# Dual-head benchtop gantry dispenser

**Who and why**
- Research labs print gels, pastes and biomaterials from syringes and order from our catalogue. They need four materials in one print without changing syringes.

**What it must do**
- Two heads on one gantry, each with 300 × 200 × 100 mm of travel
- All four nozzles and a height sensor reach a 180 × 130 mm print area
- Prints up to 80 mm tall, many of them soft and wet
- 100 mm/s across the bench
- Return to a point within 10 µm
- Carry 1 kg on each head and 5 kg of work
- Find each nozzle's tip itself after a syringe change

**Fits with**
- Standard 5 ml Luer barrels
- 230 V mains at 350 W, and lab air at 0.6 MPa
- Our accessories: six with 16 mm and one with 20 mm four-pole round plugs, sharing 80 W at 24 V

**Limits**
- Everything, plugs included, on a bench area 1,400 wide × 750 deep, under 600 mm high (loose leads apart)
- Nothing over 35 kg to lift, with two people
- Spilled paste stays out of the works

**Safety**
- A stop within reach of the work and of the controls, to ISO 13850
- After a stop no head drops, and no paste stays under pressure

**Business**
- 100 a year
- Factory cost of $8,000
- We are a small instrument maker with a machine shop
- One-off tooling: $5,000 in all
- One fitter builds each machine, without shimming or hand-fitting

**Design reasoning**

## What the brief turns into

Soft prints and 5 kg of work should stay still, so the heads do all the moving. I estimate a head at 2.5 kg, or 3.5 kg loaded, and 5.5 kg with its carriage and Z drive. The whole bridge is about 20 kg with both loads. At 2 m/s² that is 11 N for X and 40 N for Y, plus friction. Dispensing adds little, so stiffness and reach govern the design, not strength.

## Choices weighed

| Question | Chosen | Alternative | Why it loses |
|---|---|---|---|
| Y motion | Bridge travels | Table travels | A 298 mm table moving 240 sweeps 538 of a 556 mm base, leaves no deck for the sockets, and shakes wet prints |
| Changing material on a head | Air lift against a fixed stop | Motor and screw per lift | Five more motors and drivers, against the cost aim |
| X motors | Behind the beam, on belts | In line with the screws | 10 + 411 + 46 + 48 + 15 = 530 mm, in a 494 mm beam |
| X guide blocks | Three a head | Four a head | 372 + 4 × 34.7 = 511 mm, on 490 mm rails |
| Electronics | Separate box | Inside the base | The unit would weigh about 43 kg, over the 35 kg limit; the moving plate also sweeps 350 of the base's 556 mm |

## Reaching the plate with every nozzle

The work plate is 200 × 146 mm. Stations on a head are 42 mm apart, and channel 1 stands 63 mm outboard of its Z screw. To bring it to x = 100 the left head must reach x = 163. The right head must then stand 88 mm further on, at 251. That sets the X stroke at 372 mm, from −209 to 163 on the left and −121 to 251 on the right.

At x = 251 the right head would meet the upright. Its Z body therefore sits 42 mm outboard of its carriage plate and passes in front of the upright, while the plate stays inside.

Y gets 240 mm, so that the nozzles also reach the sensors behind the plate. Z gets 105 mm, to dip tips into those sensors.

## Bridge and base

The base is two 8 mm plates, 80 mm apart on four corner posts. A 12 mm cross plate rides on two 15 mm rails and passes out through 30 mm side slots to the uprights. The drive and rails stay under the deck, away from paste.

The beam is a channel open to the front, 122 mm high and 82 deep. Two 12 mm rails lie 86 mm apart on its lands, with both X screws between them. Milled from solid it would start as 494 × 122 × 82 mm, or 13.3 kg of aluminium, most of it chips. An extrusion avoids that for the price of one die. The lands, shoulders and drive pads are then skimmed in one set-up. With dowels, that replaces shimming.

## Drives: needed and available

| Axis | Needed | Motor and screw | Running / peak thrust | Bearing pair |
|---|---|---|---|---|
| Y | 115 N + friction | 1.2 N m, 5 mm lead | 500 / 1,350 N | 2.1 kN |
| X | 56 N + friction | 0.5 N m, 5 mm lead | 220 / 560 N | 2.1 kN |
| Z | 35 N weight | 0.4 N m, 2 mm lead | 400 / 1,100 N | 1.5 kN |

Peak thrust is 2π × torque × 0.9 / lead. The table holds for full current; the drivers' setting leaves 64% of it, or 320, 141 and 256 N running, still well above the need. That need counts about 75 N on Y and 45 N on X for spinning up screws, rotors and pulleys. At 100 mm/s the 5 mm screws turn at 1,200 rpm. A 1,000-line encoder gives 4,000 counts a turn, or 1.25 µm.

Each X belt runs 1:1 on 40-tooth pulleys. At peak it pulls 0.5 / 0.0127 = 39 N. Tension of 20 N a span carries 40 N before one span goes slack, so the margin is thin. At the drivers' setting it pulls 25 N; for a sound margin at full current the belt should be tighter.

Z has a power-off brake, because a ball screw can run back under the head's weight. Y and X are level and need none.

## Lifts and syringes

A 10 mm cylinder with a 4 mm rod lifts with 66 mm² × 0.5 MPa = 33 N, against 10 N of payload and the lift's own weight. The lift's 50 mm stroke takes an idle nozzle clear of the print. A lowered lift rests on a dowelled stop bar, so air pressure does not set the nozzle's height. The rod's collar floats in a T-slot, which leaves guiding to the 9 mm rail.

The syringe holder is slit and closed by a thumb screw, so barrels change without tools.

## Finding tips, keeping paste out

Two crossed light barriers find the tips, and a contact pad sets the height probe. All three have sealing sleeves in the platform, and a bead of sealant round the platform's edge closes its joint with the deck. The well under the work plate has a 2 mm floor.

Paste that runs over the deck's sides could creep down the panels into the 30 mm slots. The deck therefore ends there in a grooved drip edge, 3 mm outside the floor plate and 4 mm short of the uprights. In each slot stands a 10 mm sill, 5 mm below the cross plate. A sheet cover hides the beam's rails, and the carriages reach round it.

## Materials and processes at 100 a year

| Pieces | Material | Process | What it asks of the shape |
|---|---|---|---|
| Base plates, panels, platform, uprights, head plates | 6061-T6 | Milled plate | Pockets from the broad faces, few set-ups |
| Beam, corner posts | 6063-T6 | Extruded, sawn, machined | One constant section |
| Bearing blocks, mounts, nut housings, sliders, manifold | 6061-T6 | Milled | Bearing seat bored from one side |
| Covers, brackets, sills, tray, control box | 5052-H32 | Laser cut; some bent, rolled or welded | One thickness per piece |
| Motor hoods | PA12 | Powder printed, painted | No mould |
| Circuit boards | FR4 | Etched, reflowed | — |

Motors, screws, guides, bearings, cylinders, chains, sensors, valves and supply are bought.

## Power, air and stopping

The 24 V supply gives 14.6 A. At full current the drivers would take 7 A, and the machine 384 W from the mains, 34 W too much. Each driver is therefore set to 64% of its motor's current, so that the five take 0.64 × 7 = 4.5 A. Accessories take 4 A (96 W). The fuses of the two main boards and the head supply add 1.1, 1.5 and 0.5 A, making 11.6 A.

A button on the base and one on the box feed a safety relay in series. It cuts the drivers, valves and accessories. The Z brakes close, normally open valves vent the syringes, and check valves hold the lifts.

Eight flat cables and six tubes pass through the Y chain at a 28 mm radius. Junctions on the bridge and on each head let one section be replaced alone.

## Assembly and service

1. Sills, rails, cross plate and Y drive go on the floor plate, then posts and end panels.
2. The deck is built aside, with sealant round its platform, and plugged in at one socket, with slack to lift it later.
3. The beam is built aside with its screws, carriages and belts, then dowelled to the uprights.
4. Z bodies, head plates, lifts, chains and cables follow.

After two rear screws are removed, the box lid slides forward and lifts, still tied to its earth strap.

## Check against the brief

| Target | Verdict |
|---|---|
| Two heads, four materials | Met: 2 heads × 2 syringes |
| Travel 300 × 200 × 100 | Met: 372 × 240 × 105, but full X only while the other head is parked |
| 180 × 130 print area | Met: nozzles cover all 200 × 146; the probe misses the front 6 mm of the plate, outside the print area |
| 80 mm tall prints | Met: 90 mm under the Z body |
| 100 mm/s | To be tested; the drives are sized for it |
| Return within 10 µm | To be tested, also warm: 372 mm of steel screw grows 4 µm a degree, which the tip sensors may have to correct |
| 1 kg a head, 5 kg of work | To be tested; Z has 256 N against 35 N, but the platform's sag under 50 N has to be worked out |
| Tip finding | Sensors are within reach; accuracy to be tested |
| Barrels, sockets, air | Met for six GX16 and one GX20 socket, and for air, with filter and couplers rated 1 MPa; the holder's 15.1 mm bore takes 15 mm barrels, and other makers' sizes are still to be checked |
| 350 W from the mains | To be measured on the first build: with the drivers at full current the 24 V side could take 14.1 A × 24 V = 338 W, and the supply's own losses come on top: 338 / 0.88 = 384 W at a usual 88% efficiency. The drivers are therefore set to take 4.5 A together, for 11.6 × 24 / 0.88 = 316 W; acceleration may suffer |
| 80 W for accessories | Met: 96 W |
| Bench 1,400 × 750 × 600 | To be checked with the hood named below; without it 1,257 × 665 × 527, heads at their outer ends; the mains and USB plugs are not drawn, but 85 mm of depth is left for them |
| 35 kg lift | To be weighed; estimate 33 kg gantry with its hood lifted off, 10 kg box, so the margin is thin |
| Spills | To be tested with paste: the sensors and the platform's joint are sealed, and the drip edges hang 241 to 243 mm from the middle, outside the floor plate's 240. On the left the drops land on the chain tray's lip, 240 to 243 mm out and 2 mm above the floor plate: the sill, 8 mm higher, keeps them from the rails, but they can run into the tray, 266 − 243 = 23 mm from the Y chain. Where the bridge stands, a drop lands on the cross plate's end instead, 242 − 206 = 36 mm outside the guide blocks. Above each sill 20 mm of the slot stays open to a splash from the side. The tray still needs a low wall beside the chain, and the slots brush strips |
| Stops, ISO 13850 | To be tested; the yellow grounds behind both buttons aren't drawn yet. Still to be shown: performance level c, the syringes' venting time, and a Z brake rated above 35 N × 2 mm / 2π = 0.011 N m |
| $8,000 cost | Not costed; served by air lifts, cut sheet and standard drives |
| $5,000 tooling | Not costed; served by two extrusion dies and no moulds |
| One fitter, no shims | To be tested on the first build; served by dowels and common set-ups |

Trade-offs, some still open:
- C5 screws may err by about 20 µm over 300 mm. Returning to a point is easier than absolute accuracy, which would need a correction table.
- The uprights meet the cross plate over only 12 mm of height. Sway along X may limit acceleration; it must be calculated, and the cross plate's ends made thicker, in taller side slots, if it is too great.
- The right Z body overhangs on three screws. I estimate 72 MPa in the carriage's ear if Z stalls, still to be tested.
- The Y motor is far stronger than its work needs, so a collision is a hard one. It needs a lower current limit or a smaller motor.

One hazard I don't accept: the Y drive's 1,350 N, or 860 N at the set current, can crush a hand. A guard against that is still missed. Before release the gantry needs a hood, not yet drawn, that stops the drives whenever it is opened or lifted off; its cost and its fit on the bench have to be worked out.

design.py (build123d, millimetres) builds the pieces and their assembly, and ends with product, the parts list, where each made piece names the folder of its shop programs. Its other words: bodies: what moves as one, the first standing still; joins: how the copies of a body hold; joints: a tree, each at 0 in the pose drawn; stops: copies that meet at the end of a range; couples: gears, screws, belts and cables; cables: drawn only; order: each copy with the way it comes from, and how far; show: about six seconds of the product at work; slings: cloth or cord fast to two bodies; carries: the load of its use; yearly: how many are made in a year; spec: the ratings, loads, sizes and flows of such a product; drives: what moves each axis; tools: tool points with their payload. Part 1 of 5:

FILE: design.py
"""Dual-head benchtop gantry dispenser with its control box.

X runs along the beam, Y from front to back, Z up; the origin is on the bench under the middle of the base.
A head's pieces have x = 0 on its Z screw, a lift's pieces on its nozzle, and a drive's pieces lie along z from the face of its mount or block.
"""

import itertools
import math
from contextlib import contextmanager

from build123d import *


RIGHT, LEFT, BACK, FRONT, UP, DOWN = (1, 0, 0), (-1, 0, 0), (0, 1, 0), (0, -1, 0), (0, 0, 1), (0, 0, -1)


def both(half, middle=0):
    return middle - half, middle + half


def row(first, pitch, count):
    return [first + pitch * k for k in range(count)]


def grid(x, y, z):
    """Every point that these coordinates give; each is one value or several."""
    return list(itertools.product(*(c if isinstance(c, (tuple, list)) else (c,) for c in (x, y, z))))


def circle_of(radius, angles, z=0):
    return [(radius * math.cos(math.radians(a)), radius * math.sin(math.radians(a)), z) for a in angles]


def at_level(points, axis, value):
    """The same points on another face."""
    return [tuple(value if k == "xyz".index(axis) else c for k, c in enumerate(p)) for p in points]


def moved(place, points):
    return [tuple((place * Pos(p)).position) for p in points]


# ---- Standard sizes
PITCH = {2: 0.4, 3: 0.5, 4: 0.7, 5: 0.8, 6: 1, 10: 1}
CLEARANCE = {2: 2.4, 3: 3.4, 4: 4.5, 5: 5.5}
COUNTERBORE = {3: 6.5, 4: 8, 5: 10}
COUNTERSINK = 2.24  # ISO 10642 head, in thread diameters
LEAD_IN = 0.5
BEARING_D, BEARING_W = 19, 6  # angular-contact pairs 79M8 and 726A at the motors, 698 at the floating ends
DOWEL_TIGHT, DOWEL_SLIP = -0.02, 0.02  # reamed sizes for an m6 dowel
BUFFER_D, BUFFER_PROUD, BUFFER_STUD = 8, 4, 6
CARRIAGE_BUFFER_D, CARRIAGE_BUFFER_PROUD = 10, 7  # two in line give 3 mm under the peak thrust, and the heads' covers are 4 apart when they meet
Z_BUFFER_D, Z_BUFFER_L, RUBBER_SQUEEZE = 6, 10, 0.5
# Miniature guides MGN9H, MGN12C and MGN15C, by rail width
RAIL_H, RAIL_PITCH, RAIL_SINK = {9: 6.5, 12: 8, 15: 10}, {9: 20, 12: 25, 15: 40}, {9: 3.5, 12: 4.5, 15: 4.5}
BLOCK_W, BLOCK_L, BLOCK_H, BLOCK_GAP = {9: 20, 12: 27, 15: 32}, {9: 39.9, 12: 34.7, 15: 42.1}, {9: 10, 12: 13, 15: 16}, {9: 2, 12: 3, 15: 4}
BLOCK_ACROSS, BLOCK_ALONG, BLOCK_THREAD = {9: 15, 12: 20, 15: 25}, {9: 16, 12: 15, 15: 20}, {9: 3, 12: 3.5, 15: 4}
BLOCK_SCREW_SINK = {"X": 3, "Y": 3.5, "Z": 5, "Lift": 4.5}  # each leaves the screws 0.5 short of the threads' end
RAIL_HOLES, RAIL_SEAT, RAIL_PLAY = {"X": 19, "Y": 9, "Z": 7, "Lift": 5}, 1, 0.05  # every rail lies against a milled shoulder
# Ball screws 1205 and 0802, by diameter
LEAD, JOURNAL, SCREW_END = {12: 5, 8: 2}, {12: 8, 8: 6}, {12: 6, 8: 5}
NUT_D, NUT_L, NUT_FLANGE_T = {12: 24, 8: 14}, {12: 21, 8: 12}, {12: 10, 8: 4}
NUT_FLOAT, X_NUT_FIT = 0.4, 0.05  # the Y and Z nuts find the screw's line before their flanges are tightened; the X nuts are piloted
NUT_HOLES = {12: circle_of(16, (30, 150, 210, 330)), 8: circle_of(10.5, (30, 150, 210, 330))}
# NEMA 17 and NEMA 23 faces, by width; the Z motors' shafts are ordered short
MOTOR_SQUARE, MOTOR_PILOT, MOTOR_SHAFT, MOTOR_SHAFT_L = {42: 31, 57: 47.14}, {42: 22, 57: 38.1}, {42: 5, 57: 6.35}, {"X": 24, "Y": 21, "Z": 14}
# GT2 belt and pulleys; the belt's pitch line lies in its back
BELT_PITCH, BELT_TEETH, BELT_W, BELT_BACK, BELT_CORD, PULLEY_TEETH = 2, 100, 6, 0.63, 0.254, 40
PULLEY_R = PULLEY_TEETH * BELT_PITCH / (2 * math.pi) - BELT_CORD
PULLEY_L, PULLEY_FACE, PULLEY_FLANGE_D, PULLEY_FLANGE_T, PULLEY_HUB_D = 16, 7, 30, 1, 20

# ---- Strokes, and where the heads stand
# Each axis has its nominal travel, and more: X to bring every channel across the whole insert, Y and Z to reach the sensors behind and below it.
TRAVEL, OVERTRAVEL = (300, 200, 100), (72, 40, 5)
X_STROKE, Y_STROKE, Z_STROKE = (work + more for work, more in zip(TRAVEL, OVERTRAVEL))
LIFT_STROKE = 50
X_END = 209  # a carriage's outer end
HEAD_X = {-1: -170, 1: 198}
HEAD_SET_OUT = {-1: 0, 1: 42}  # the right head stands outboard of its carriage, so that it parks in front of the upright, clear of channel 1's work
CARRIAGE_X = {side: x - side * HEAD_SET_OUT[side] for side, x in HEAD_X.items()}

# ---- Screw drives
MOUNT_L, MOUNT_W, MOUNT_BASE, MOUNT_TOP = {42: 46, 57: 54}, {42: 42, 57: 58}, {42: 22, 57: 45}, {42: 21, 57: 28}
MOUNT_LIP, BEARING_NIP = 2, 0.6  # the bearing pair stands on the lip, and even the narrowest pair of ISO 492 is proud of its seat under the keeper
KEEPER_AT = MOUNT_LIP + 2 * BEARING_W
MOUNT_MOTOR_WALL, MOUNT_BEARING_WALL, MOUNT_WINDOW = {42: 6, 57: 10}, KEEPER_AT - BEARING_NIP, 11
MOUNT_FEET = {42: grid(both(8), MOUNT_BASE[42], (21, 35)), 57: grid(both(20), MOUNT_BASE[57], (10, 44))}
MOUNT_DOWELS = grid(0, MOUNT_BASE[42], (7, 42))
BUFFER_OFFSET = {42: -16, 57: 24}
KEEPER_L, KEEPER_W, KEEPER_T, KEEPER_BORE = 34, 21, 5, 15
KEEPER_SCREWS = grid(both(12.8), 0, 0)
COUPLING_D, COUPLING_L, COUPLING_AT = 19, 20, 22
END_BLOCK_T, END_BLOCK_W, END_BEARING_AT = 10, 28, 3
END_BLOCK_FEET = {size: grid(both(8), MOUNT_BASE[size], -END_BLOCK_T / 2) for size in MOUNT_BASE}
END_BLOCK_DOWEL = grid(0, MOUNT_BASE[42], -END_BLOCK_T / 2)
MOTOR_L, ENCODER_L, BRAKE_L = {"X": 48, "Y": 56, "Z": 38}, {"X": 15, "Y": 22, "Z": 15}, 22
MOTOR_SOCKET, MOTOR_SOCKET_TURN, MOTOR_SOCKET_AT = (24, 6.5, 14), {"X": 90, "Y": 90, "Z": 180}, {"X": 41, "Y": 41, "Z": 20}
SWITCH_L, SWITCH_W, SWITCH_H = 24, 8, 14
SWITCH_SCREWS = grid(both(8), 0, 0)

# ---- Base
BASE_W, BASE_D, BASE_R, PLATE_T, WALL_H, FOOT_H = 480, 556, 30, 8, 80, 18
FLOOR_Z = FOOT_H + PLATE_T
WALL_TOP = FLOOR_Z + WALL_H
DECK_Z = WALL_TOP + PLATE_T
CORNER_X, CORNER_Y = BASE_W / 2 - BASE_R, BASE_D / 2 - BASE_R
PANEL_T, PANEL_SET_BACK, PANEL_BEVEL, PANEL_SCREW_IN, SLOT_H = 8, 1, 3, 5, 30
PANEL_X, PANEL_Y = BASE_W / 2 - PANEL_SET_BACK, BASE_D / 2 - PANEL_SET_BACK
POST_BORE, POST_SCREWS = 16, circle_of(23, (20, 70))
POSTS = [Pos(sx * CORNER_X, sy * CORNER_Y, FLOOR_Z) * Rot(0, 0, turn) for sx, sy, turn in ((1, 1, 0), (-1, 1, 90), (-1, -1, 180), (1, -1, 270))]
END_PANEL_SCREWS, SIDE_PANEL_SCREWS = row(-157.5, 105, 4), row(-186, 186, 3)
RIM_SCREWS = grid(END_PANEL_SCREWS, both(PANEL_Y - PANEL_SCREW_IN), 0) + [p for post in POSTS for p in moved(post, POST_SCREWS)]
SIDE_SCREWS = grid(both(PANEL_X - PANEL_SCREW_IN), SIDE_PANEL_SCREWS, DECK_Z)
DRIP_LIP, DRIP_GROOVE = 3, (3, 2)  # the top plate's drip edges over the side slots stay 4 clear of the uprights
SILL_FOOT, SILL_H, SILL_T = 14, 10, 1.5  # the sills in the slots stay 5 clear of the cross plate
SILL_SCREWS = grid(both(PANEL_X - 8.5), row(-150, 100, 4), FLOOR_Z)
FEET = grid(both(212), both(200), FOOT_H)
PANEL_SKIN, PANEL_BAY = 2.5, 84
STOP_X, STOP_Z, BUTTON_HOLE = 166, 81, 16.2
BASE_SOCKET_X, BASE_SOCKET_Z = -PANEL_BAY, 72
SOCKET_W, SOCKET_DEPTH, SOCKET_SCREWS = 26, 15, grid(both(18.5), 0, 0)
SOCKET_H = {"base": 22, "gantry": 30, "air": 14}  # by lead
CLIP_L, CLIP_W, CLIP_ROOM = 20, 19, 8.4
FLOOR_CLIPS = grid(BASE_SOCKET_X - 3, both(84), FLOOR_Z)
DECK_CLIP_Y = 57.5  # on the band behind the top plate's opening
DECK_CLIPS = grid(both(40), DECK_CLIP_Y, WALL_TOP)  # they carry the sensors' leads over the Y screw
DECK_SOCKET, DECK_SOCKET_SIZE, DECK_SOCKET_SCREWS = (-92, 224, WALL_TOP), (34, 18, 14), grid(both(21), 0, 0)

# ---- Platform
PLATFORM_W, PLATFORM_Y, PLATFORM_T = 334, (-222, 76), 10
PLATFORM_Z = DECK_Z + PLATFORM_T
PLATFORM_SCREWS = grid(both(154), (-208, 62), DECK_Z)
INSERT_W, INSERT_D, INSERT_T, INSERT_Y, INSERT_SUNK = 200, 146, 13, -133, 4
INSERT_Z = PLATFORM_Z - INSERT_SUNK
INSERT_PINS = grid(both(90), 0, 0)
CLAMP_W, CLAMP_Y, CLAMP_STEP, CLAMP_T, CLAMP_SLOT_Y, CLAMP_SCREW_Y = 50, (-190, -106), -142, 3, -168, -174
CLAMP_X = (INSERT_W + CLAMP_W) / 2 + 0.5
CLAMP_HEEL, CLAMP_GAP, EAR_Y, EAR_W, EAR_L = 4, 0.2, -114, 8, 8  # the insert's ears lie under the clamps
CALIBRATORS, CALIBRATOR_SCREWS = grid(both(90), 12, DECK_Z), grid(both(28), 0, 0)
PAD_Y, PAD_W, PAD_SCREWS = 31, 22, grid(both(19), 0, 0)
INLAY_W, INLAY_Y, INLAY_T = 102, (-30, 72), 3
INLAY_SCREWS = grid(both(40), 60, PLATFORM_Z) + grid(0, -18, PLATFORM_Z)
CALIBRATOR_WINDOW, SENSOR_TOP = (36, 40), PLATFORM_T - 0.3
SENSOR_DROP, SENSOR_GAP, SEAL_SQUEEZE = 21, 1, 0.25

# ---- Port bar
BAR_L, BAR_Y, BAR_H, BAR_R, BAR_FACE_T = 442, (214, 254), 39, 6, 3
PORT_Z, PORT_PITCH = DECK_Z + 20, 67.5
PORTS = {16: row(-189, PORT_PITCH, 6), 20: [196]}
BAR_FACE_SCREWS = grid(row(PORTS[16][0] + PORT_PITCH / 2, PORT_PITCH, 5) + [171], BAR_Y[0], PORT_Z + 12)
BAR_SCREWS = grid(both(216), (226, 246), DECK_Z)
DOCK_HOLE = (-208, 240)

# ---- Y axis
Y_RAIL_X, Y_RAIL_FRONT, Y_RAIL_L = 190, -121, 360
Y_RAIL_SCREWS = grid(both(Y_RAIL_X), row(Y_RAIL_FRONT + RAIL_PITCH[15] / 2, RAIL_PITCH[15], RAIL_HOLES["Y"]), FLOOR_Z - RAIL_SEAT)
Y_BLOCKS = (146, 212)
CROSS_Y, CROSS_T, FINGER_GAP = (124, 234), 12, 26
CROSS_Z = FLOOR_Z - RAIL_SEAT + BLOCK_H[15]
CROSS_TOP = CROSS_Z + CROSS_T
CROSS_BLOCK_SCREWS = [p for x in both(Y_RAIL_X) for y in Y_BLOCKS for p in grid(both(BLOCK_ACROSS[15] / 2, x), both(BLOCK_ALONG[15] / 2, y), CROSS_TOP)]
Y_AXIS_Z = FLOOR_Z + MOUNT_BASE[57]
Y_MOUNT_Y = CROSS_Y[0] - Y_STROKE - BUFFER_PROUD
Y_SPAN = CROSS_Y[1] + BUFFER_PROUD - Y_MOUNT_Y
Y_DRIVE = Location(Plane((0, Y_MOUNT_Y, Y_AXIS_Z), x_dir=LEFT, z_dir=FRONT))
Y_NUT_Y, Y_HOUSING_L, Y_HOUSING_FOOT = 170, 30, 8
Y_HOUSING_SCREWS = grid(both(25), MOUNT_BASE[57] - (CROSS_TOP - FLOOR_Z), (-7, -23))
Y_HOUSING = Y_DRIVE * Pos(0, 0, Y_MOUNT_Y - Y_NUT_Y)
Y_SWITCH = Pos(0, 226, FLOOR_Z) * Rot(0, 0, 180)

# ---- Uprights and beam
SPAN, UPRIGHT_T, UPRIGHT_Y, UPRIGHT_FOOT_Y, UPRIGHT_STEP = 494, 15, (140, 234), 154, (130, 160)
BEAM_Z, BEAM_H, BEAM_COVER_T = 311, 122, 2
BEAM_TOP, BEAM_BOTTOM = BEAM_Z + BEAM_H / 2, BEAM_Z - BEAM_H / 2
BEAM_COVER_SCREWS = grid(both((SPAN + UPRIGHT_T) / 2), UPRIGHT_Y[0] - BEAM_COVER_T, both(43, BEAM_Z))
BEAM_LIP_Y, BEAM_SEAT_Y, BEAM_ROOM_Y, BEAM_BACK_T, BEAM_FLANGE_T, BEAM_MOUTH = 152, 163, 174, 5, 4, 72
BEAM_PAD_T, BEAM_PAD_V = BEAM_BACK_T + 1, (11, 35)  # the drives' pads, milled in one set-up with the rail lands
UPRIGHT_NOTCHES, NOTCH_D = grid(0, UPRIGHT_Y[1] + 1, (55, 81)), 8
FOOT_SCREWS, FOOT_DOWELS = grid(0, row(162, 26, 3), CROSS_Z + CROSS_T / 2), grid(0, (175, 201), CROSS_Z + CROSS_T / 2)
BEAM_SCREWS, BEAM_DOWELS = grid(0, (168, 229), both(55, BEAM_Z)), grid(0, 168.5, both(42, BEAM_Z))
CHANNEL_Y, CHANNEL_Z, CHANNEL_DEPTH, CHANNEL_WINDOW = (173.5, 224), (74, 368), 11, 116
CHANNEL_COVER_Y, CHANNEL_COVER_Z, CHANNEL_COVER_T = (164, 232), (68, 248), 1.5
CHANNEL_COVER_SCREWS = grid(0, (168.5, 228), (DECK_Z + 12, 232))

# ---- X axes
X_RAIL_L, X_RAIL_V, X_BLOCK_AT = 490, 43, 18
X_BLOCKS = grid(both(X_BLOCK_AT), 0, BEAM_Z - X_RAIL_V) + grid(-X_BLOCK_AT, 0, BEAM_Z + X_RAIL_V)  # two on the rail beside a carriage's screw, one on the other
X_RAIL_SCREWS = grid(row(-225, 2 * RAIL_PITCH[12], 10), BEAM_SEAT_Y, both(X_RAIL_V, BEAM_Z))
X_AXIS_Y, X_AXIS_V = UPRIGHT_Y[1] - BEAM_PAD_T - MOUNT_BASE[42], 24
X_NUT_AT = 1
X_MOUNT_X = X_STROKE - X_END + X_NUT_AT + NUT_FLANGE_T[12] + BUFFER_PROUD
X_SPAN = X_MOUNT_X + X_END - X_NUT_AT + NUT_L[12] + BUFFER_PROUD
X_TURN = {-1: Location(), 1: Pos(0, 0, BEAM_Z) * Rot(0, 180, 0) * Pos(0, 0, -BEAM_Z)}  # the right head's drive is the left one's, turned over
X_DRIVE = Location(Plane((X_MOUNT_X, X_AXIS_Y, BEAM_Z - X_AXIS_V), x_dir=DOWN, z_dir=RIGHT))
BEARING_BLOCK_L = 24
BEARING_BLOCK_FEET, BEARING_BLOCK_DOWELS = (grid(x, MOUNT_BASE[42], both(7, BEARING_BLOCK_L / 2)) for x in (both(8), 0))
X_FEET = BEARING_BLOCK_FEET + moved(Pos(0, 0, -X_SPAN), END_BLOCK_FEET[42])
X_DOWELS = BEARING_BLOCK_DOWELS + moved(Pos(0, 0, -X_SPAN), END_BLOCK_DOWEL)
# Each screw takes the beam's length, so its motor lies behind the beam and turns it by a belt
PULLEY_AT, BELT_CENTRES, BELT_TAKE_UP = BEARING_BLOCK_L + 1, (BELT_TEETH - PULLEY_TEETH) * BELT_PITCH / 2, (-4, 2)
BELT_AT = PULLEY_AT + PULLEY_FLANGE_T + PULLEY_FACE / 2
CASE_W, CASE_WALL, CASE_Y, CASE_Z, CASE_ROOF_T, CASE_LID_T = 43, 2.5, (MOUNT_BASE[42] + BEAM_PAD_T, 89), (16, 43), 7.5, 1.5
CASE_FOOT_W, CASE_FOOT_T, CASE_SCREWS = 65, 5, grid(both(28), CASE_Y[0], both(8, sum(CASE_Z) / 2))
CASE_LID_SCREWS = grid(both(15), CASE_Y[1] - 4.5, CASE_Z[1])
BELT_WINDOW_W, BELT_WINDOW_Z = 34, (PULLEY_AT, CASE_Z[1])
X_MOTOR = Pos(0, BELT_CENTRES, CASE_Z[0]) * Rot(0, 180, 0)
BEAM_GROMMET_AT, BEAM_GROMMET_HOLE = (-X_AXIS_V, CASE_Y[0], 57), 16
X_SWITCH = Pos(-220, 215, BEAM_BOTTOM + BEAM_FLANGE_T)
# A P-clip in the free end of the buffer's thread holds each home switch's lead away from the turning screw
SWITCH_LEAD_D, P_CLIP_W, P_CLIP_T, P_CLIP_REACH = 3, 8, 0.8, 8
P_CLIP_R = SWITCH_LEAD_D / 2 + P_CLIP_T
P_CLIP = X_DRIVE * Pos(0, BUFFER_OFFSET[42], -X_SPAN - END_BLOCK_T) * Rot(0, 180, 0)
X_ARM_SCREWS = grid(-6, BEAM_SEAT_Y - BLOCK_H[12] - X_AXIS_Y, both(5, -NUT_L[12] / 2))
CARRIAGE_W, CARRIAGE_H, CARRIAGE_Y, CARRIAGE_EAR = 74, 146, (142, BEAM_SEAT_Y - BLOCK_H[12]), 11
CARRIAGE_PLATE = {side: Pos(CARRIAGE_X[side] - HEAD_X[side], 0, 0) * turn for side, turn in X_TURN.items()}  # the plate behind the beam's cover, on its head
CARRIAGE_STEP_X, CARRIAGE_STEP_V, CARRIAGE_NEST = (CARRIAGE_W / 2, 16, 1), (-10, 6), 3  # the two plates' steps nest, and pass this far inside the ears
CARRIAGE_BLOCK_SCREWS = [p for x, _, z in X_BLOCKS for p in grid(both(BLOCK_ALONG[12] / 2, x), CARRIAGE_Y[0], both(BLOCK_ACROSS[12] / 2, z))]
CARRIAGE_BUFFER = (CARRIAGE_STEP_X[1], sum(CARRIAGE_Y) / 2, BEAM_Z)
CARRIAGE_ARM_SCREWS = at_level(moved(Pos(X_NUT_AT - X_MOUNT_X, 0, 0) * X_DRIVE, X_ARM_SCREWS), "y", CARRIAGE_Y[0])

# ---- Z axes
Z_BODY_W, Z_BODY_Y, Z_BODY_Z, Z_FLANGE_TOP, Z_FLOOR_T, Z_COVER_T = 52, (97.5, 136), (223, 403), 415, 6, 1.5
Z_FLOOR_Y = Z_BODY_Y[1] - Z_FLOOR_T
Z_BODY_SCREWS = grid(both(32), Z_BODY_Y[1], both((CARRIAGE_H - CARRIAGE_EAR) / 2, BEAM_Z))
CARRIAGE_EAR_SCREWS = {-1: Z_BODY_SCREWS, 1: [p for p in Z_BODY_SCREWS if p[0] < 0 or p[2] > BEAM_Z]}  # the right carriage's lower ear is short
Z_BODY_GROOVE = (8, 1)  # two in its back pass the beam cover's screw heads
Z_BODY_DOWELS = [(11 * s, Z_BODY_Y[1], BEAM_Z + s * (CARRIAGE_H - CARRIAGE_EAR) / 2) for s in (-1, 1)]
Z_POCKET_W, Z_WALL_Y, Z_WINDOW = 36, 109, (230, 394)
Z_COVER_SCREWS = grid(both(22), Z_BODY_Y[0], [(end + stop) / 2 for end, stop in zip(Z_BODY_Z, Z_WINDOW)])
Z_RAIL_Z, Z_RAIL_L, Z_BLOCKS = 226.5, 175, (349, 384)
Z_RAIL_SCREWS = grid(0, Z_FLOOR_Y, row(Z_RAIL_Z + RAIL_PITCH[12] / 2, 2 * RAIL_PITCH[12], 4))
Z_RIB_W, Z_RIB_Z = 3, (237, 391)
Z_AXIS_Y = Z_FLOOR_Y - MOUNT_BASE[42]
Z_DRIVE, Z_SCREW_L = Pos(0, Z_AXIS_Y, Z_BODY_Z[1]), 135
Z_SWITCH = {side: Location(Plane((32 * side, Z_FLOOR_Y, 396), x_dir=UP, z_dir=FRONT)) for side in (-1, 1)}
SLIDER_W, SLIDER_EAR, SLIDER_Y = 72, 9, (99, Z_FLOOR_Y - BLOCK_H[12])
SLIDER_BUFFER, Z_BUFFER_PROUD = (22, 103.5), 1
SLIDER_Z = (Z_WINDOW[0] + Z_BUFFER_PROUD + Z_STROKE, Z_WINDOW[1] - Z_BUFFER_PROUD)
SLIDER_BLOCK_SCREWS = grid(both(BLOCK_ACROSS[12] / 2), SLIDER_Y[0], (*both(BLOCK_ALONG[12] / 2, Z_BLOCKS[0]), Z_BLOCKS[1] - BLOCK_ALONG[12] / 2))
HOOD_W, HOOD_Y, HOOD_Z, HOOD_T = 46, (85, 159), (446, 527), 1.5
HOOD_SCREWS = grid(both(16.5), 153, HOOD_Z[0])

# ---- Heads; u is measured outward from the Z screw
STATIONS = row(-21, 42, 3)
HEAD_U, HEAD_Y, HEAD_Z, HEAD_T = (-42, 116), (44.5, 82), (404, 514), 1.5
PLATE_Y, PLATE_BOTTOM, PLATE_U = (74, 82), 284, 86
PLATE_SCREWS, PLATE_DOWELS = (grid(both((SLIDER_W - SLIDER_EAR) / 2), PLATE_Y[1], z) for z in ((365, 381), 349))  # the screws lie above the lowered lifts
SPARE_SCREWS = grid(79, PLATE_Y[0], (351, 382))  # they keep the threads of the right head's spare station clean
HEAD_FRONT_SCREWS, HEAD_SIDE_SCREWS = grid((-35, 109), HEAD_Y[0], (424, 491)), grid(HEAD_U, 78, (440, 474))
STOP_BAR_Y, STOP_BAR_H = 58, 8
STOP_BAR_SCREWS, STOP_BAR_DOWELS = (grid(both(x), PLATE_Y[0], PLATE_BOTTOM + STOP_BAR_H / 2) for x in (42, 28))
STOP_BAR_U = (HEAD_U[0] + HEAD_T + PLATE_U) / 2
GROMMET_AT, GROMMET_HOLE = (94, PLATE_Y[1], 476), 25
LIFT_RAIL_Y = PLATE_Y[0] + RAIL_SEAT
LIFT_W, LIFT_Y = 36, (57, LIFT_RAIL_Y - BLOCK_H[9])
LIFT_Z = (PLATE_BOTTOM + STOP_BAR_H + LIFT_STROKE, 408)
LIFT_RAIL_Z, LIFT_RAIL_L, LIFT_BLOCK_Z = 316, 95, 388
LIFT_RAIL_SCREWS = grid(0, LIFT_RAIL_Y, row(LIFT_RAIL_Z + 7.5, 2 * RAIL_PITCH[9], 3))
LIFT_BLOCK_SCREWS = grid(both(BLOCK_ACROSS[9] / 2), LIFT_Y[0], both(BLOCK_ALONG[9] / 2, LIFT_BLOCK_Z))
ROD_Y, ROD_D = sum(LIFT_Y) / 2, 4
COLLAR_D, COLLAR_Z, COLLAR_PLAY = 7, (LIFT_Z[1] - 6, LIFT_Z[1] - 3), 0.2  # the rod's collar floats in a T-slot of the lift plate
CYLINDER_W, CYLINDER_Y, CYLINDER_Z = 20, (50, PLATE_Y[0]), (412, 498)
CYLINDER_SCREWS = [(-7.5, PLATE_Y[0], 420), (7.5, PLATE_Y[0], 490)]
TEE_Z, PISTON_L, CYLINDER_STROKE = 505, 8, 60
VALVE_X, VALVE_FRONT = CYLINDER_W / 2 + 4.5, CYLINDER_Y[0] + 5
THROTTLES = grid(VALVE_X, VALVE_FRONT, (466, 478))  # one in each exhaust, set to 150 mm/s
PISTON_TOP = CYLINDER_Z[1] - 8
LIFT_SWITCH_W, LIFT_SWITCH_L, LIFT_SWITCH_Y = 5, 20, (CYLINDER_Y[0], CYLINDER_Y[0] + 3)  # clamped flush in the cylinder's slot
LIFT_SWITCH_Z = row(PISTON_TOP - PISTON_L / 2 - LIFT_STROKE, LIFT_STROKE, 2)  # one beside the piston's magnet at each end of the stroke
HOLDER_SCREWS = grid(0, LIFT_Y[0], (347, 361))
NOZZLE_Y, NOZZLE_Z, BARREL_D, BARREL_Z = 31, 274.5, 15, (318, 374)
AIR_CAP_D, AIR_PORT_Z = 17, BARREL_Z[1] + 7
LUER_D, LUER_LOCK_D, LUER_LEAD, LUER_L, LUER_Z = 4, 7.8, 5, 5, (313, 304)  # Luer locks under the barrel and under the adaptor
HOLDER_W, HOLDER_Z, HOLDER_SLIT = 20, (336, 372), 3
HOLDER_NECK_D, HOLDER_NECK_H = 19, 2  # the barrel's flange stands on it, so that the air cap's hooks turn clear of the holder
RELIEF_W, RELIEF_Y, RELIEF_R = 16, (40, 50), 4  # it leaves each jaw a 2 mm spring behind the barrel
JAW_W, JAW_Y, JAW_Z, JAW_SOCKET_Z, JAW_SOCKET_D = 26, (-38, -14), (303, 347), 323, 12
JAW_SCREW = (-27, 339)
PROBE_Y, PROBE_D, PROBE_W, PROBE_HOLDER_Y, PROBE_HOLDER_Z = 40, 10, 28, 14, (338, 375)
# head, station, what it carries, and whether it stands lowered
LIFTS = [(-1, STATIONS[2], "channel 1", False), (-1, STATIONS[1], "channel 2", True), (-1, STATIONS[0], "probe", True),
         (1, STATIONS[0], "channel 3", False), (1, STATIONS[1], "channel 4", True)]

# ---- Chains and tray
SHEET_T, CHAIN_R, CHAIN_BAR = 3, 28, 2.5
TRAY_X, TRAY_Y, TRAY_Z, TRAY_LIP, TRAY_END = (-310, -BASE_W / 2), (-241, 262), 9, 28, 76
TRAY_SCREWS = grid(TRAY_X[1], row(-200, 100, 5), FOOT_H + PLATE_T / 2)
TRAY_SOCKETS = {"air": (-285, TRAY_Y[1], 28), "gantry": (-285, TRAY_Y[1], 56.5)}
Y_CHAIN_X, Y_CHAIN_W, Y_CHAIN_H, Y_CHAIN_LOOP, Y_CHAIN_ENDS = -287, 42, 20, -25, (200, 150)
Y_CHAIN_SHELF = TRAY_Z + 2 * CHAIN_R
Y_BRACKET_Y = (126, 222)
Y_BRACKET_SCREWS = grid(-SPAN / 2 - UPRIGHT_T, (164, 190), 38)
X_CHAIN_Y, X_CHAIN_W, X_CHAIN_H, X_CHAIN_LOOP, X_CHAIN_ENDS = 201, 52, 15, {-1: 212, 1: 256}, (1, 10)
X_CHAIN_SHELF = BEAM_TOP + 2 * CHAIN_R + X_CHAIN_H
X_CHAIN_FIXED_SCREW, CHAIN_SCREW_IN, CHAIN_SCREW_PITCH = 26, 6, 24
X_BRACKET_W, X_BRACKET_BACK, X_SLOT_Y = 42, 229, (178, 224)
# The harness is in three parts that plug into junctions: the Y chain's, the bridge's with the X chains, and each head's
BRIDGE_JUNCTION_X, BRIDGE_JUNCTION_Y, BRIDGE_JUNCTION_H = (Y_CHAIN_X - 18, Y_CHAIN_X + 6, Y_CHAIN_X + 18), (152, 168, Y_BRACKET_Y[1]), 22
BRIDGE_JUNCTION_SCREWS = grid(Y_CHAIN_X - 6, (178, 212), Y_CHAIN_SHELF)
HEAD_JUNCTION_W, HEAD_JUNCTION_D, HEAD_JUNCTION_Z = 19, 44, (X_CHAIN_SHELF - 15, 474)
HEAD_JUNCTION_SCREWS = grid(-X_CHAIN_ENDS[1] - CHAIN_SCREW_IN, both(CHAIN_SCREW_PITCH / 2), X_CHAIN_SHELF + SHEET_T)
MOTOR_LANE, *head_lanes = row(181.5, 16, 3)  # each bundle's y in the uprights and the beam
HEAD_LANES, CLIP_X = dict(zip((-1, 1), head_lanes)), 90

# ---- Control box, about the middle of its floor
BOX_AT, BOX_W, BOX_D, BOX_R, BOX_Z, BOX_T, BOX_FLOOR_T, BOX_SEAM = (-628, 20), 524, 590, 35, (5, 116), 2, 3, 219
BOX_FLOOR_Z, BOX_WALL_TOP = BOX_Z[0] + BOX_FLOOR_T, BOX_Z[1] - BOX_T
BOX_FRONT, BOX_BACK = both(BOX_D / 2)
KEYPAD_X, KEYPAD_Z, KEYPAD_W, KEYPAD_H = -78, 47, 236, 70
KNOB_X, DISPLAY_AT, CURSOR_KEYS_AT, NUMBER_KEYS_AT = KEYPAD_X + 22, (KEYPAD_X - 74, 59), (KEYPAD_X - 21, 59), (KEYPAD_X + 81, 48)
READOUT_AT, ROUND_KEYS = (KEYPAD_X - 85, 28), [(KEYPAD_X - 59, 26), (KEYPAD_X - 37, 36)]
SCREEN_X, SCREEN_Z, SCREEN_W, SCREEN_H = 125, 64.5, 130, 73
BOX_STOP, BOX_START = (-24, BOX_FRONT, 97), (-126, BOX_FRONT, 97)
# Its inside and rear
BOX_STUD, LID_STUD, EARTH_STUD_L = (-157, 67), (200, -100, BOX_WALL_TOP), 12
PILLARS, PILLAR_D, PILLAR_THREAD = grid(both(75), 0, BOX_FLOOR_Z), 10, 9.5
FRONT_RAIL_Y, FRONT_RAIL_Z = (BOX_FRONT + BOX_T, BOX_FRONT + BOX_T + 40), (108, 108 + SHEET_T)
LID_HOOKS, LID_SLIDE, HOOK_L, HOOK_PLAY = grid(both(200), FRONT_RAIL_Y[0] + 31, BOX_WALL_TOP), 8, 16, 0.2
LID_SCREWS, CLEAT_W = grid(both(148), BOX_BACK, 103), 30
BOX_FEET = grid(both(215), both(245), BOX_Z[0])
KEYPAD_DEPTH, KEYPAD_SCREWS = 60, grid(both(100, KEYPAD_X), BOX_FRONT + 70, BOX_FLOOR_Z)
SCREEN_DEPTH, SCREEN_SCREWS = 14, grid(both(50), 0, both(20))
SCREEN_FEET = grid(both(45, SCREEN_X), BOX_FRONT + 48, BOX_FLOOR_Z)
INLET_AT, FAN_AT, AIR_AT = (-185, BOX_BACK, 62), (-105, BOX_BACK, 62), (195, BOX_BACK, 62)
USB_AT, USB_SCREWS, USB_DEPTH = (60, BOX_BACK, 100), grid(both(14.5), 0, 0), 25
BOX_SOCKETS = {"base": (10, BOX_BACK, 62), "gantry": (110, BOX_BACK, 62), "air": (156, BOX_BACK, 62)}
INLET_SCREWS, FAN_SCREWS, FAN_T = grid(both(20), 0, 0), grid(both(25), 0, both(25)), 15
SUPPLY_AT, SUPPLY_SIZE, SUPPLY_SCREWS = (-185, 90, BOX_FLOOR_Z), (115, 215, 30), grid(both(25), both(75), 0)
SUPPLY_THREAD, CASE_THREAD = 3, 7  # the supply's screws may go no deeper
RELAY_AT, RELAY_SIZE, RELAY_SCREWS = (-185, -110, BOX_FLOOR_Z), (45, 80, 55), grid(0, both(28), 0)
DRIVERS, DRIVER_SIZE, DRIVER_SCREWS = grid(row(-100, 36, 5), 110, BOX_FLOOR_Z), (26, 116, 58), grid(0, both(50), 0)
FUSE_AT, FUSE_SIZE, FUSE_SCREWS = (-135, -110, BOX_FLOOR_Z), (16, 56, 30), grid(0, both(20), 0)
FILTER_SCREWS = grid(0, 0, both(17))
DUMP_AT, DUMP_SIZE, DUMP_SCREWS = (AIR_AT[0], 180, BOX_FLOOR_Z), (30, 60, 42), grid(0, both(20), 0)
MANIFOLD_AT, MANIFOLD_SIZE, MANIFOLD_SCREWS = (145, 30, BOX_FLOOR_Z), (100, 110, 16), grid(both(24), -48, 0) + grid(0, 48, 0)
AIR_CHANNELS, GALLERY_Y, VALVE_YS, TRANSMITTER_Y = row(-36, 24, 4), -25, (12, 27), 42
FITTING_THREAD = {5: 4, 10: 7}
REGULATOR_SCREWS, VALVE_SCREWS = grid(0, both(19), 0), grid(both(7), 0, 0)
BOARD_T, BOARD_SPACER, BOARD_MARGIN = 1.6, 8, 4.5
BOARD_SIZE = {"Motion board": (140, 100), "Valve board": (110, 80), "Head board": (28, 50)}
BOARD_AT = {"Motion board": (-30, -110, BOX_FLOOR_Z), "Valve board": (145, -120, BOX_FLOOR_Z)}
BOARD_HOLES = {name: grid(both(w / 2 - BOARD_MARGIN), both(d / 2 - BOARD_MARGIN), 0) for name, (w, d) in BOARD_SIZE.items()}
BOARD_HOLES["Head board"] = BOARD_HOLES["Head board"][::3]
HEAD_BOARD = {side: Location(Plane((90 * side, PLATE_Y[0], 435), x_dir=RIGHT, z_dir=FRONT)) for side in (-1, 1)}
# Where the plugs stand on each board
PLUGS = {"Motion board": {"power": (-59, 0), "switched": (-46, -42), "air": (-31, -42), "base": (-4, -42), "screen": (22, -42), "usb": (40, -42),
                          "valves": (63, -28), "heads": (63, 4), "fan": (-62, 22), **{f"driver {k + 1}": (x, 43) for k, x in enumerate(row(-48, 21, 5))}},
         "Valve board": {"power": (-43, -12), "link": (-46, 14), "keypad": (0, -33), **{f"channel {k + 1}": (x, 32) for k, x in enumerate(row(-33, 22, 4))}},
         "Head board": {"link": (-4, 18.5), "probe": (5, -20), **{f"lift {k + 1}": (6, y) for k, y in enumerate(row(7, -8, 3))}}}


# ---- Features. "way" is the outward normal of the face that a hole starts in.

SKETCH_PLANES = {"x": lambda at: Plane.YZ.offset(at), "y": lambda at: Plane.XZ.offset(-at), "z": lambda at: Plane.XY.offset(at)}
FROM_FACE = (Align.CENTER, Align.CENTER, Align.MAX)


def prism(axis, span, corners, mode=Mode.ADD):
    """A polygon drawn in the other two axes and extruded over span; a corner's third number is its radius."""
    with BuildSketch(SKETCH_PLANES[axis](min(span))) as sketch:
        points = [c[:2] for c in corners]
        area = sum(a[0] * b[1] - a[1] * b[0] for a, b in zip(points, points[1:] + points[:1]))
        Polygon(*(points if area > 0 else points[::-1]), align=None)
        for u, v, radius in (c for c in corners if len(c) == 3 and c[2]):
            fillet(sketch.vertices().sort_by_distance((u, v, 0))[0], radius)
    extrude(sketch.sketch, abs(span[1] - span[0]), dir=dict(x=RIGHT, y=BACK, z=UP)[axis], mode=mode)


def block(x, y, z, r=0, axis="z", mode=Mode.ADD):
    """A box between limits, with its edges along one axis rounded."""
    span, u, v = dict(x=(x, y, z), y=(y, x, z), z=(z, x, y))[axis]
    pad(axis, span, [(sum(u) / 2, sum(v) / 2)], abs(u[1] - u[0]), abs(v[1] - v[0]), r, mode)


def cut(x, y, z, r=0, axis="z"):
    block(x, y, z, r, axis, Mode.SUBTRACT)


def pad(axis, span, centres, w, h, r=0, mode=Mode.ADD):
    """A pattern of rounded rectangles, or slots, extruded over span."""
    with BuildSketch(SKETCH_PLANES[axis](min(span))) as sketch:
        with Locations(*centres):
            if r >= min(w, h) / 2:
                SlotOverall(max(w, h), min(w, h), rotation=90 * (h > w))
            elif r:
                RectangleRounded(w, h, r)
            else:
                Rectangle(w, h)
    extrude(sketch.sketch, abs(span[1] - span[0]), dir=dict(x=RIGHT, y=BACK, z=UP)[axis], mode=mode)


def pockets(axis, span, us, vs, w, h, r):
    pad(axis, span, list(itertools.product(us, vs)), w, h, r, Mode.SUBTRACT)


def on_face(points, way):
    return Locations(*(Plane(p, z_dir=way) for p in points))


def boss(points, way, d, height):
    with on_face(points, way):
        Cylinder(d / 2, height, align=(Align.CENTER, Align.CENTER, Align.MIN))


def hexagon(z, across_flats, mode=Mode.ADD):
    prism("z", z, [p[:2] for p in circle_of(across_flats / math.sqrt(3), range(0, 360, 60))], mode)


def turned(profile, plane=Plane.XZ, mode=Mode.ADD):
    """A body of revolution from (radius, height) points."""
    with BuildSketch(plane) as sketch:
        Polygon(*profile, align=None)
    revolve(sketch.sketch, Axis(plane.origin, plane.y_dir), mode=mode)


def hole(points, way, d, depth, mouth=0):
    with on_face(points, way):
        Cylinder(d / 2, depth, align=FROM_FACE, mode=Mode.SUBTRACT)
        if mouth:
            Cone(d / 2, mouth / 2, (mouth - d) / 2, align=FROM_FACE, mode=Mode.SUBTRACT)


def seat(points, way, d, depth):
    hole(points, way, d, depth, d + 2 * LEAD_IN)


def tapped(points, way, m, depth):
    """A blind thread, drilled two pitches deeper."""
    hole(points, way, m, depth)
    hole(points, way, m - PITCH[m], depth + 2 * PITCH[m])


def countersunk(points, way, m, depth):
    hole(points, way, CLEARANCE[m], depth, COUNTERSINK * m)


def counterbored(points, way, m, depth, sink):
    hole(points, way, CLEARANCE[m], depth)
    hole(points, way, COUNTERBORE[m], sink)


def break_edges(face, size):
    chamfer(face.outer_wire().edges(), size)


def angle(axis, span, corner, legs, t):
    """Sheet bent through 90 degrees at an inside radius of one thickness: the outer corner, and each leg's signed length."""
    (u, v), (du, dv) = corner, legs
    tu, tv = math.copysign(t, du), math.copysign(t, dv)
    prism(axis, span, [(u, v, 2 * t), (u + du, v), (u + du, v + tv), (u + tu, v + tv, t), (u + tu, v + dv), (u, v + dv)])


def mirrored(side, points):
    """Points given outward from a head's Z screw, on that head."""
    return [(side * p[0], *p[1:]) for p in points]


def shifted(points, *centres):
    return [p for centre in centres for p in moved(Pos(centre), points)]


# ---- Base

def make_floor_plate():
    with BuildPart() as part:
        block(both(BASE_W / 2), both(BASE_D / 2), (FOOT_H, FLOOR_Z), BASE_R)
        break_edges(part.faces().sort_by(Axis.Z)[0], 1)
        skin = (FOOT_H + 2.5, FLOOR_Z)  # pockets
        pockets("z", skin, (66, *both(137)), row(-210, 84, 6), 66, 79, 8)
        pockets("z", skin, [-66], row(-168, 168, 3), 66, 168 - CLIP_L, 8)  # the cable clips sit between these
        pockets("z", (FLOOR_Z - RAIL_SEAT, FLOOR_Z), both(Y_RAIL_X), [Y_RAIL_FRONT + Y_RAIL_L / 2], 15.1, Y_RAIL_L + 12, 5.5)  # MGN15 rail seats
        hole(Y_RAIL_SCREWS + SILL_SCREWS, UP, 3, PLATE_T)
        hole(FEET, DOWN, 6, PLATE_T)
        countersunk(at_level(RIM_SCREWS + moved(Y_SWITCH, SWITCH_SCREWS), "z", FOOT_H), DOWN, 3, PLATE_T)
        countersunk(at_level(moved(Y_DRIVE, MOUNT_FEET[57] + shifted(END_BLOCK_FEET[57], (0, 0, -Y_SPAN))), "z", FOOT_H), DOWN, 4, PLATE_T)
        tapped(TRAY_SCREWS, LEFT, 4, 8.5)
    return part.part


def make_top_plate():
    with BuildPart() as part:
        block(both(BASE_W / 2), both(BASE_D / 2), (WALL_TOP, DECK_Z), BASE_R)
        break_edges(part.faces().sort_by(Axis.Z)[-1], 1.5)
        lip = BASE_W / 2 + DRIP_LIP
        drip_edge = [(lip - 6, WALL_TOP), (lip, WALL_TOP), (lip, DECK_Z - 1.5), (lip - 1.5, DECK_Z), (lip - 6, DECK_Z)]
        for hand in (-1, 1):
            prism("y", both(CORNER_Y + 2), mirrored(hand, drip_edge))
        groove_w, groove_h = DRIP_GROOVE  # it keeps paste from creeping back to the side panel
        pockets("z", (WALL_TOP, WALL_TOP + groove_h), both(lip - 2 - groove_w / 2), [0], groove_w, 2 * CORNER_Y - 2, groove_w / 2)
        cut(both(142), (-200, 56), (WALL_TOP, DECK_Z), 12)  # opening under the platform
        skin = (WALL_TOP, DECK_Z - 2.5)  # pockets
        pockets("z", skin, row(-185, 74, 6), (107, 175), 69, 63, 8)
        pockets("z", skin, both(194), row(-212, 79, 4), 58, 74, 8)
        pockets("z", skin, row(-120, 80, 4), [-240], 75, 44, 8)
        countersunk(at_level(RIM_SCREWS, "z", DECK_Z) + SIDE_SCREWS, UP, 3, PLATE_T)
        hole(PLATFORM_SCREWS + BAR_SCREWS, UP, CLEARANCE[4], PLATE_T)
        hole([(*DOCK_HOLE, DECK_Z)], UP, 7, PLATE_T)
        hole(shifted(DECK_SOCKET_SCREWS, DECK_SOCKET), DOWN, 3, PLATE_T)
    return part.part


def make_corner_post():
    with BuildPart() as part:
        with BuildSketch():
            Circle(BASE_R)
            Circle(POST_BORE, mode=Mode.SUBTRACT)
            Rectangle(BASE_R, BASE_R, align=Align.MIN, mode=Mode.INTERSECT)
        extrude(amount=WALL_H)
        tapped(POST_SCREWS, DOWN, 3, 7.5)
        tapped(at_level(POST_SCREWS, "z", WALL_H), UP, 3, 7.5)
    return part.part


def socket_window(lead, centre, way, t):
    """The panel cut-out of a rectangular connector."""
    x, y, z = centre
    cut(both(SOCKET_W / 2 + 0.2, x), (y, y - way[1] * t), both(SOCKET_H[lead] / 2 + 0.2, z), 3.5, "y")
    hole(shifted(SOCKET_SCREWS, centre), way, CLEARANCE[3], t)


def make_end_panel(front):
    """Outer face on y = 0."""
    with BuildPart() as part:
        block(both(CORNER_X), (0, PANEL_T), (0, WALL_H))
        break_edges(part.faces().sort_by(Axis.Y)[0], PANEL_BEVEL)
        pockets("y", (PANEL_SKIN, PANEL_T), row(-2 * PANEL_BAY, PANEL_BAY, 5), [WALL_H / 2], PANEL_BAY - 7, WALL_H - 22, 6)
        tapped(grid(END_PANEL_SCREWS, PANEL_SCREW_IN, 0), DOWN, 3, 7.5)
        tapped(grid(END_PANEL_SCREWS, PANEL_SCREW_IN, WALL_H), UP, 3, 7.5)
        if front:
            hole([(STOP_X, 0, STOP_Z - FLOOR_Z)], FRONT, BUTTON_HOLE, PANEL_T)
        else:
            socket_window("base", (-BASE_SOCKET_X, 0, BASE_SOCKET_Z - FLOOR_Z), FRONT, PANEL_T)
    return part.part


def make_front_panel():
    return make_end_panel(True)


def make_rear_panel():
    return make_end_panel(False)


def make_side_panel():
    """It hangs from the top plate and leaves the bridge's slot open below it."""
    height = WALL_H - SLOT_H
    with BuildPart() as part:
        block(both(CORNER_Y), (0, PANEL_T), (-height, 0))
        break_edges(part.faces().sort_by(Axis.Y)[0], PANEL_BEVEL)
        pockets("y", (PANEL_SKIN, PANEL_T), row(-205, 82, 6), [-28], 77, 34, 6)
        tapped(grid(SIDE_PANEL_SCREWS, PANEL_SCREW_IN, 0), UP, 3, 7.5)
    return part.part


def make_slot_sill():
    """It stands in the right slot, and turned round in the left one."""
    with BuildPart() as part:
        angle("y", both(CORNER_Y - 0.3), (PANEL_X, FLOOR_Z), (-SILL_FOOT, SILL_H), SILL_T)
        hole([p for p in SILL_SCREWS if p[0] > 0], DOWN, CLEARANCE[3], SILL_T)
    return part.part


def make_platform():
    with BuildPart() as part:
        block(both(PLATFORM_W / 2), PLATFORM_Y, (DECK_Z, PLATFORM_Z), 6)
        break_edges(part.faces().sort_by(Axis.Z)[-1], 1.5)
        cut(both(INSERT_W / 2 + 0.2), both(INSERT_D / 2 + 0.2, INSERT_Y), (INSERT_Z, PLATFORM_Z), 5.5)
        cut(both(INSERT_W / 2 + EAR_L + 1), both(EAR_W / 2 + 5, EAR_Y), (INSERT_Z, PLATFORM_Z), 3.5)
        cut(both(INSERT_W / 2 - 18), both(INSERT_D / 2 - 8, INSERT_Y), (DECK_Z + 2, INSERT_Z), 10)  # a well for a thermal module, which also catches spills
        cut(both(INLAY_W / 2 + 0.4), (INLAY_Y[0] - 0.4, INLAY_Y[1] + 0.4), (PLATFORM_Z - INLAY_T, PLATFORM_Z), 3.5)
        through = (DECK_Z, PLATFORM_Z)
        pad("z", through, [p[:2] for p in CALIBRATORS], *CALIBRATOR_WINDOW, 3.5, Mode.SUBTRACT)
        pockets("z", through, [0], [PAD_Y], PAD_W, PAD_W, 3.5)
        pockets("z", (PLATFORM_Z - 5, PLATFORM_Z), both(132), [18], 4, 24, 2)
        pockets("z", (DECK_Z, PLATFORM_Z - 3), both(136), (-108, -48), 48, 54, 8)
        seat(shifted(INSERT_PINS, (0, INSERT_Y, INSERT_Z)), UP, 6 + DOWEL_TIGHT, PLATFORM_T)
        hole(grid(both(CLAMP_X), CLAMP_SCREW_Y, PLATFORM_Z), UP, 4, PLATFORM_T)
        hole(INLAY_SCREWS + shifted(PAD_SCREWS, (0, PAD_Y, PLATFORM_Z)), UP, 3, PLATFORM_T)
        tapped(PLATFORM_SCREWS, DOWN, 4, 5.5)
        tapped(shifted(CALIBRATOR_SCREWS, *CALIBRATORS), DOWN, 3, 6)
    return part.part

def make_insert():
    with BuildPart() as part:
        block(both(INSERT_W / 2), both(INSERT_D / 2), (0, INSERT_T), 6)
        break_edges(part.faces().sort_by(Axis.Z)[-1], 0.5)
        side, tip, (front, back) = INSERT_W / 2, INSERT_W / 2 + EAR_L, both(EAR_W / 2, EAR_Y - INSERT_Y)
        ear = [(side - 1, front - 5), (side, front - 5), (side, front, 4), (tip, front, 2), (tip, back, 2), (side, back, 4), (side, back + 5), (side - 1, back + 5)]
        for hand in (-1, 1):
            prism("z", (0, INSERT_SUNK + CLAMP_GAP), mirrored(hand, ear))
        pockets("z", (0, INSERT_T - 5), both(40), (-22, 34), 74, 50, 8)
        seat(INSERT_PINS, DOWN, 6.1, 8)
        hole(grid(both(55), -INSERT_D / 2, 8.5), FRONT, 5, 18)  # wells for temperature probes
    return part.part


def make_probe_plate():
    with BuildPart() as part:
        block(both(INLAY_W / 2), INLAY_Y, (-INLAY_T, 0), 3.5)
        pockets("z", (-INLAY_T, 0), [0], [PAD_Y], PAD_W, PAD_W, 2)
        countersunk(at_level(INLAY_SCREWS, "z", 0), UP, 3, INLAY_T)
    return part.part


def make_side_clamp():
    """A strap from its heel to the insert's ear. It presses with about 100 N when its screw has drawn it flat, and slides forward off the ear."""
    with BuildPart() as part:
        block(both(CLAMP_W / 2), CLAMP_Y, (0, 7), 2)
        cut(both(CLAMP_W), (CLAMP_Y[0], CLAMP_STEP), (CLAMP_T, 7))
        cut(both(CLAMP_W), (CLAMP_Y[0] + CLAMP_HEEL, CLAMP_Y[1]), (0, CLAMP_GAP))
        pockets("z", (0, CLAMP_T), [0], [CLAMP_SLOT_Y], CLEARANCE[4], 30, CLEARANCE[4] / 2)
    return part.part


def bar_outline(span):
    top = DECK_Z + BAR_H
    prism("y", span, [(-BAR_L / 2, DECK_Z), (BAR_L / 2, DECK_Z), (BAR_L / 2, top, BAR_R), (-BAR_L / 2, top, BAR_R)])


def make_port_bar():
    face, low, high = BAR_Y[0] + BAR_FACE_T, DECK_Z + 3, DECK_Z + BAR_H - 3
    with BuildPart() as part:
        bar_outline((face, BAR_Y[1]))
        room = [(-211.5, low, 4.5), (211.5, low, 4.5), (211.5, high, 4.5)]  # one room for all sockets, with a boss for each screw
        for x, _, z in BAR_FACE_SCREWS[::-1]:
            room += [(x + 5, high, 4.5), (x + 5, z - 5, 4), (x - 5, z - 5, 4), (x - 5, high, 4.5)]
        prism("y", (face, BAR_Y[1] - 3), room + [(-211.5, high, 4.5)], Mode.SUBTRACT)
        tapped(at_level(BAR_FACE_SCREWS, "y", face), FRONT, 3, 6.5)
        tapped(BAR_SCREWS, DOWN, 4, 9.5)
        hole([(*DOCK_HOLE, DECK_Z)], DOWN, 7, 7.5)
    return part.part


def make_port_plate():
    with BuildPart() as part:
        bar_outline((BAR_Y[0], BAR_Y[0] + BAR_FACE_T))
        for thread, xs in PORTS.items():  # GX16 and GX20 sockets
            hole(grid(xs, BAR_Y[0], PORT_Z), FRONT, thread + 0.2, BAR_FACE_T)
        countersunk(BAR_FACE_SCREWS, FRONT, 3, BAR_FACE_T)
    return part.part


def chain_screws(along, across, z, axis):
    return grid(along, both(CHAIN_SCREW_PITCH / 2, across), z) if axis == "x" else grid(both(CHAIN_SCREW_PITCH / 2, across), along, z)


def make_chain_tray():
    under, bend = TRAY_Z - SHEET_T, 2 * SHEET_T
    with BuildPart() as part:
        angle("y", (TRAY_Y[0], TRAY_Y[1] - 18), (TRAY_X[1], under), (TRAY_X[0] - TRAY_X[1], TRAY_LIP - under), SHEET_T)
        angle("x", (TRAY_X[0], TRAY_X[1] - bend - 12), (TRAY_Y[1], under), (-30, TRAY_END - under), SHEET_T)  # connector flange
        for lead, centre in TRAY_SOCKETS.items():
            socket_window(lead, centre, BACK, SHEET_T)
        hole(TRAY_SCREWS, RIGHT, CLEARANCE[4], SHEET_T)
        hole(chain_screws(Y_CHAIN_ENDS[0] - CHAIN_SCREW_IN, Y_CHAIN_X, TRAY_Z, "y"), UP, 3, SHEET_T)
    return part.part


# ---- Screw drives

def fixed_bearing_seat(size):
    """The bearing pair's seat and lip, with the holes for its keeper's screws and for a buffer."""
    seat([(0, 0, MOUNT_BEARING_WALL)], UP, BEARING_D, MOUNT_BEARING_WALL - MOUNT_LIP)
    hole([(0, 0, 0)], DOWN, KEEPER_BORE, MOUNT_LIP)
    countersunk(KEEPER_SCREWS, DOWN, 3, MOUNT_BEARING_WALL)
    tapped([(0, BUFFER_OFFSET[size], 0)], DOWN, 3, BUFFER_STUD + 1)


def make_motor_mount(size):
    """Carries the motor and the fixed bearing pair; its base is toward +y."""
    length, half = MOUNT_L[size], MOTOR_SQUARE[size] / 2
    motor_holes, wall = grid(both(half), both(half), length), MOUNT_MOTOR_WALL[size]
    with BuildPart() as part:
        block(both(MOUNT_W[size] / 2), (-MOUNT_TOP[size], MOUNT_BASE[size]), (0, length))
        cut(both(MOUNT_W[size]), (-MOUNT_TOP[size], MOUNT_WINDOW), (MOUNT_BEARING_WALL, length - wall))
        fixed_bearing_seat(size)
        hole([(0, 0, length)], UP, 21, wall)
        seat([(0, 0, length)], UP, MOTOR_PILOT[size] + 0.05, 2.5)
        if size == 42:
            hole(motor_holes, UP, CLEARANCE[3], wall)
            hole(at_level(motor_holes, "z", 0), DOWN, COUNTERBORE[3], length - wall)  # the key reaches the motor's screws through these
            hole(MOUNT_FEET[size], BACK, 4, MOUNT_BASE[size] - MOUNT_WINDOW)
            seat(MOUNT_DOWELS, BACK, 4 + DOWEL_SLIP, 7)
        else:
            hole(motor_holes, UP, 4, wall)
            hole(at_level([p for p in motor_holes if p[1] > 0], "z", length - wall), UP, 4 - PITCH[4], 3)
            tapped(MOUNT_FEET[size], BACK, 4, 9.5)
    return part.part


def make_motor_mount_42():
    return make_motor_mount(42)


def make_motor_mount_57():
    return make_motor_mount(57)


def make_x_bearing_block():
    """Carries an X screw's fixed bearing pair; its base is toward +y."""
    with BuildPart() as part:
        block(both(MOUNT_W[42] / 2), (-MOUNT_TOP[42], MOUNT_BASE[42]), (0, BEARING_BLOCK_L))
        cut(both(MOUNT_W[42]), (-MOUNT_TOP[42], MOUNT_WINDOW), (MOUNT_BEARING_WALL, BEARING_BLOCK_L))
        fixed_bearing_seat(42)
        tapped(BEARING_BLOCK_FEET[::2], BACK, 4, 9.5)
        hole(BEARING_BLOCK_FEET[1::2], BACK, 4, MOUNT_BASE[42] - MOUNT_WINDOW)
        seat(BEARING_BLOCK_DOWELS, BACK, 4 + DOWEL_SLIP, 7)
    return part.part


def make_x_belt_case():
    """It stands over the window in the beam's back. The motor slides in its slots to take the belt on, and to tension it."""
    (foot, top), floor = CASE_Y, (CASE_Z[0], CASE_Z[0] + MOUNT_MOTOR_WALL[42])
    middle, take_up, square = BELT_CENTRES + sum(BELT_TAKE_UP) / 2, BELT_TAKE_UP[1] - BELT_TAKE_UP[0], MOTOR_SQUARE[42] / 2
    with BuildPart() as part:
        half = [(CASE_FOOT_W / 2, foot), (CASE_FOOT_W / 2, foot + CASE_FOOT_T), (CASE_W / 2, foot + CASE_FOOT_T, 3.2), (CASE_W / 2, top, 2)]
        prism("z", CASE_Z, half + mirrored(-1, half[::-1]))
        cut(both(CASE_W / 2 - CASE_WALL), (0, top - CASE_ROOF_T), (floor[1], CASE_Z[1]), 4.5)
        cut(both(15), (0, foot + 3), floor, 2.5)  # it bridges the heads of the bearing block's screws
        for xs, ys, w in (([0], [middle], MOTOR_PILOT[42] + 0.2), (both(square), both(square, middle), CLEARANCE[3])):
            pockets("z", floor, xs, ys, w, w + take_up, w / 2)
        hole(CASE_SCREWS, FRONT, CLEARANCE[3], CASE_FOOT_T)
        tapped(CASE_LID_SCREWS, UP, 3, 6)
    return part.part


def make_x_belt_cover():
    with BuildPart() as part:
        block(both(CASE_W / 2), (CASE_Y[0] + 0.5, CASE_Y[1]), (CASE_Z[1], CASE_Z[1] + CASE_LID_T), 2)
        hole(CASE_LID_SCREWS, DOWN, CLEARANCE[3], CASE_LID_T)
    return part.part


def make_bearing_keeper():
    """Two screws through the mount, tightened evenly to 0.7 N m, draw it against the outer rings of the bearing pair, and those against the mount's lip."""
    with BuildPart() as part:
        block(both(KEEPER_L / 2), both(KEEPER_W / 2), (0, KEEPER_T), 2)
        hole([(0, 0, 0)], DOWN, KEEPER_BORE, KEEPER_T)
        hole(KEEPER_SCREWS, DOWN, 3, KEEPER_T)
    return part.part
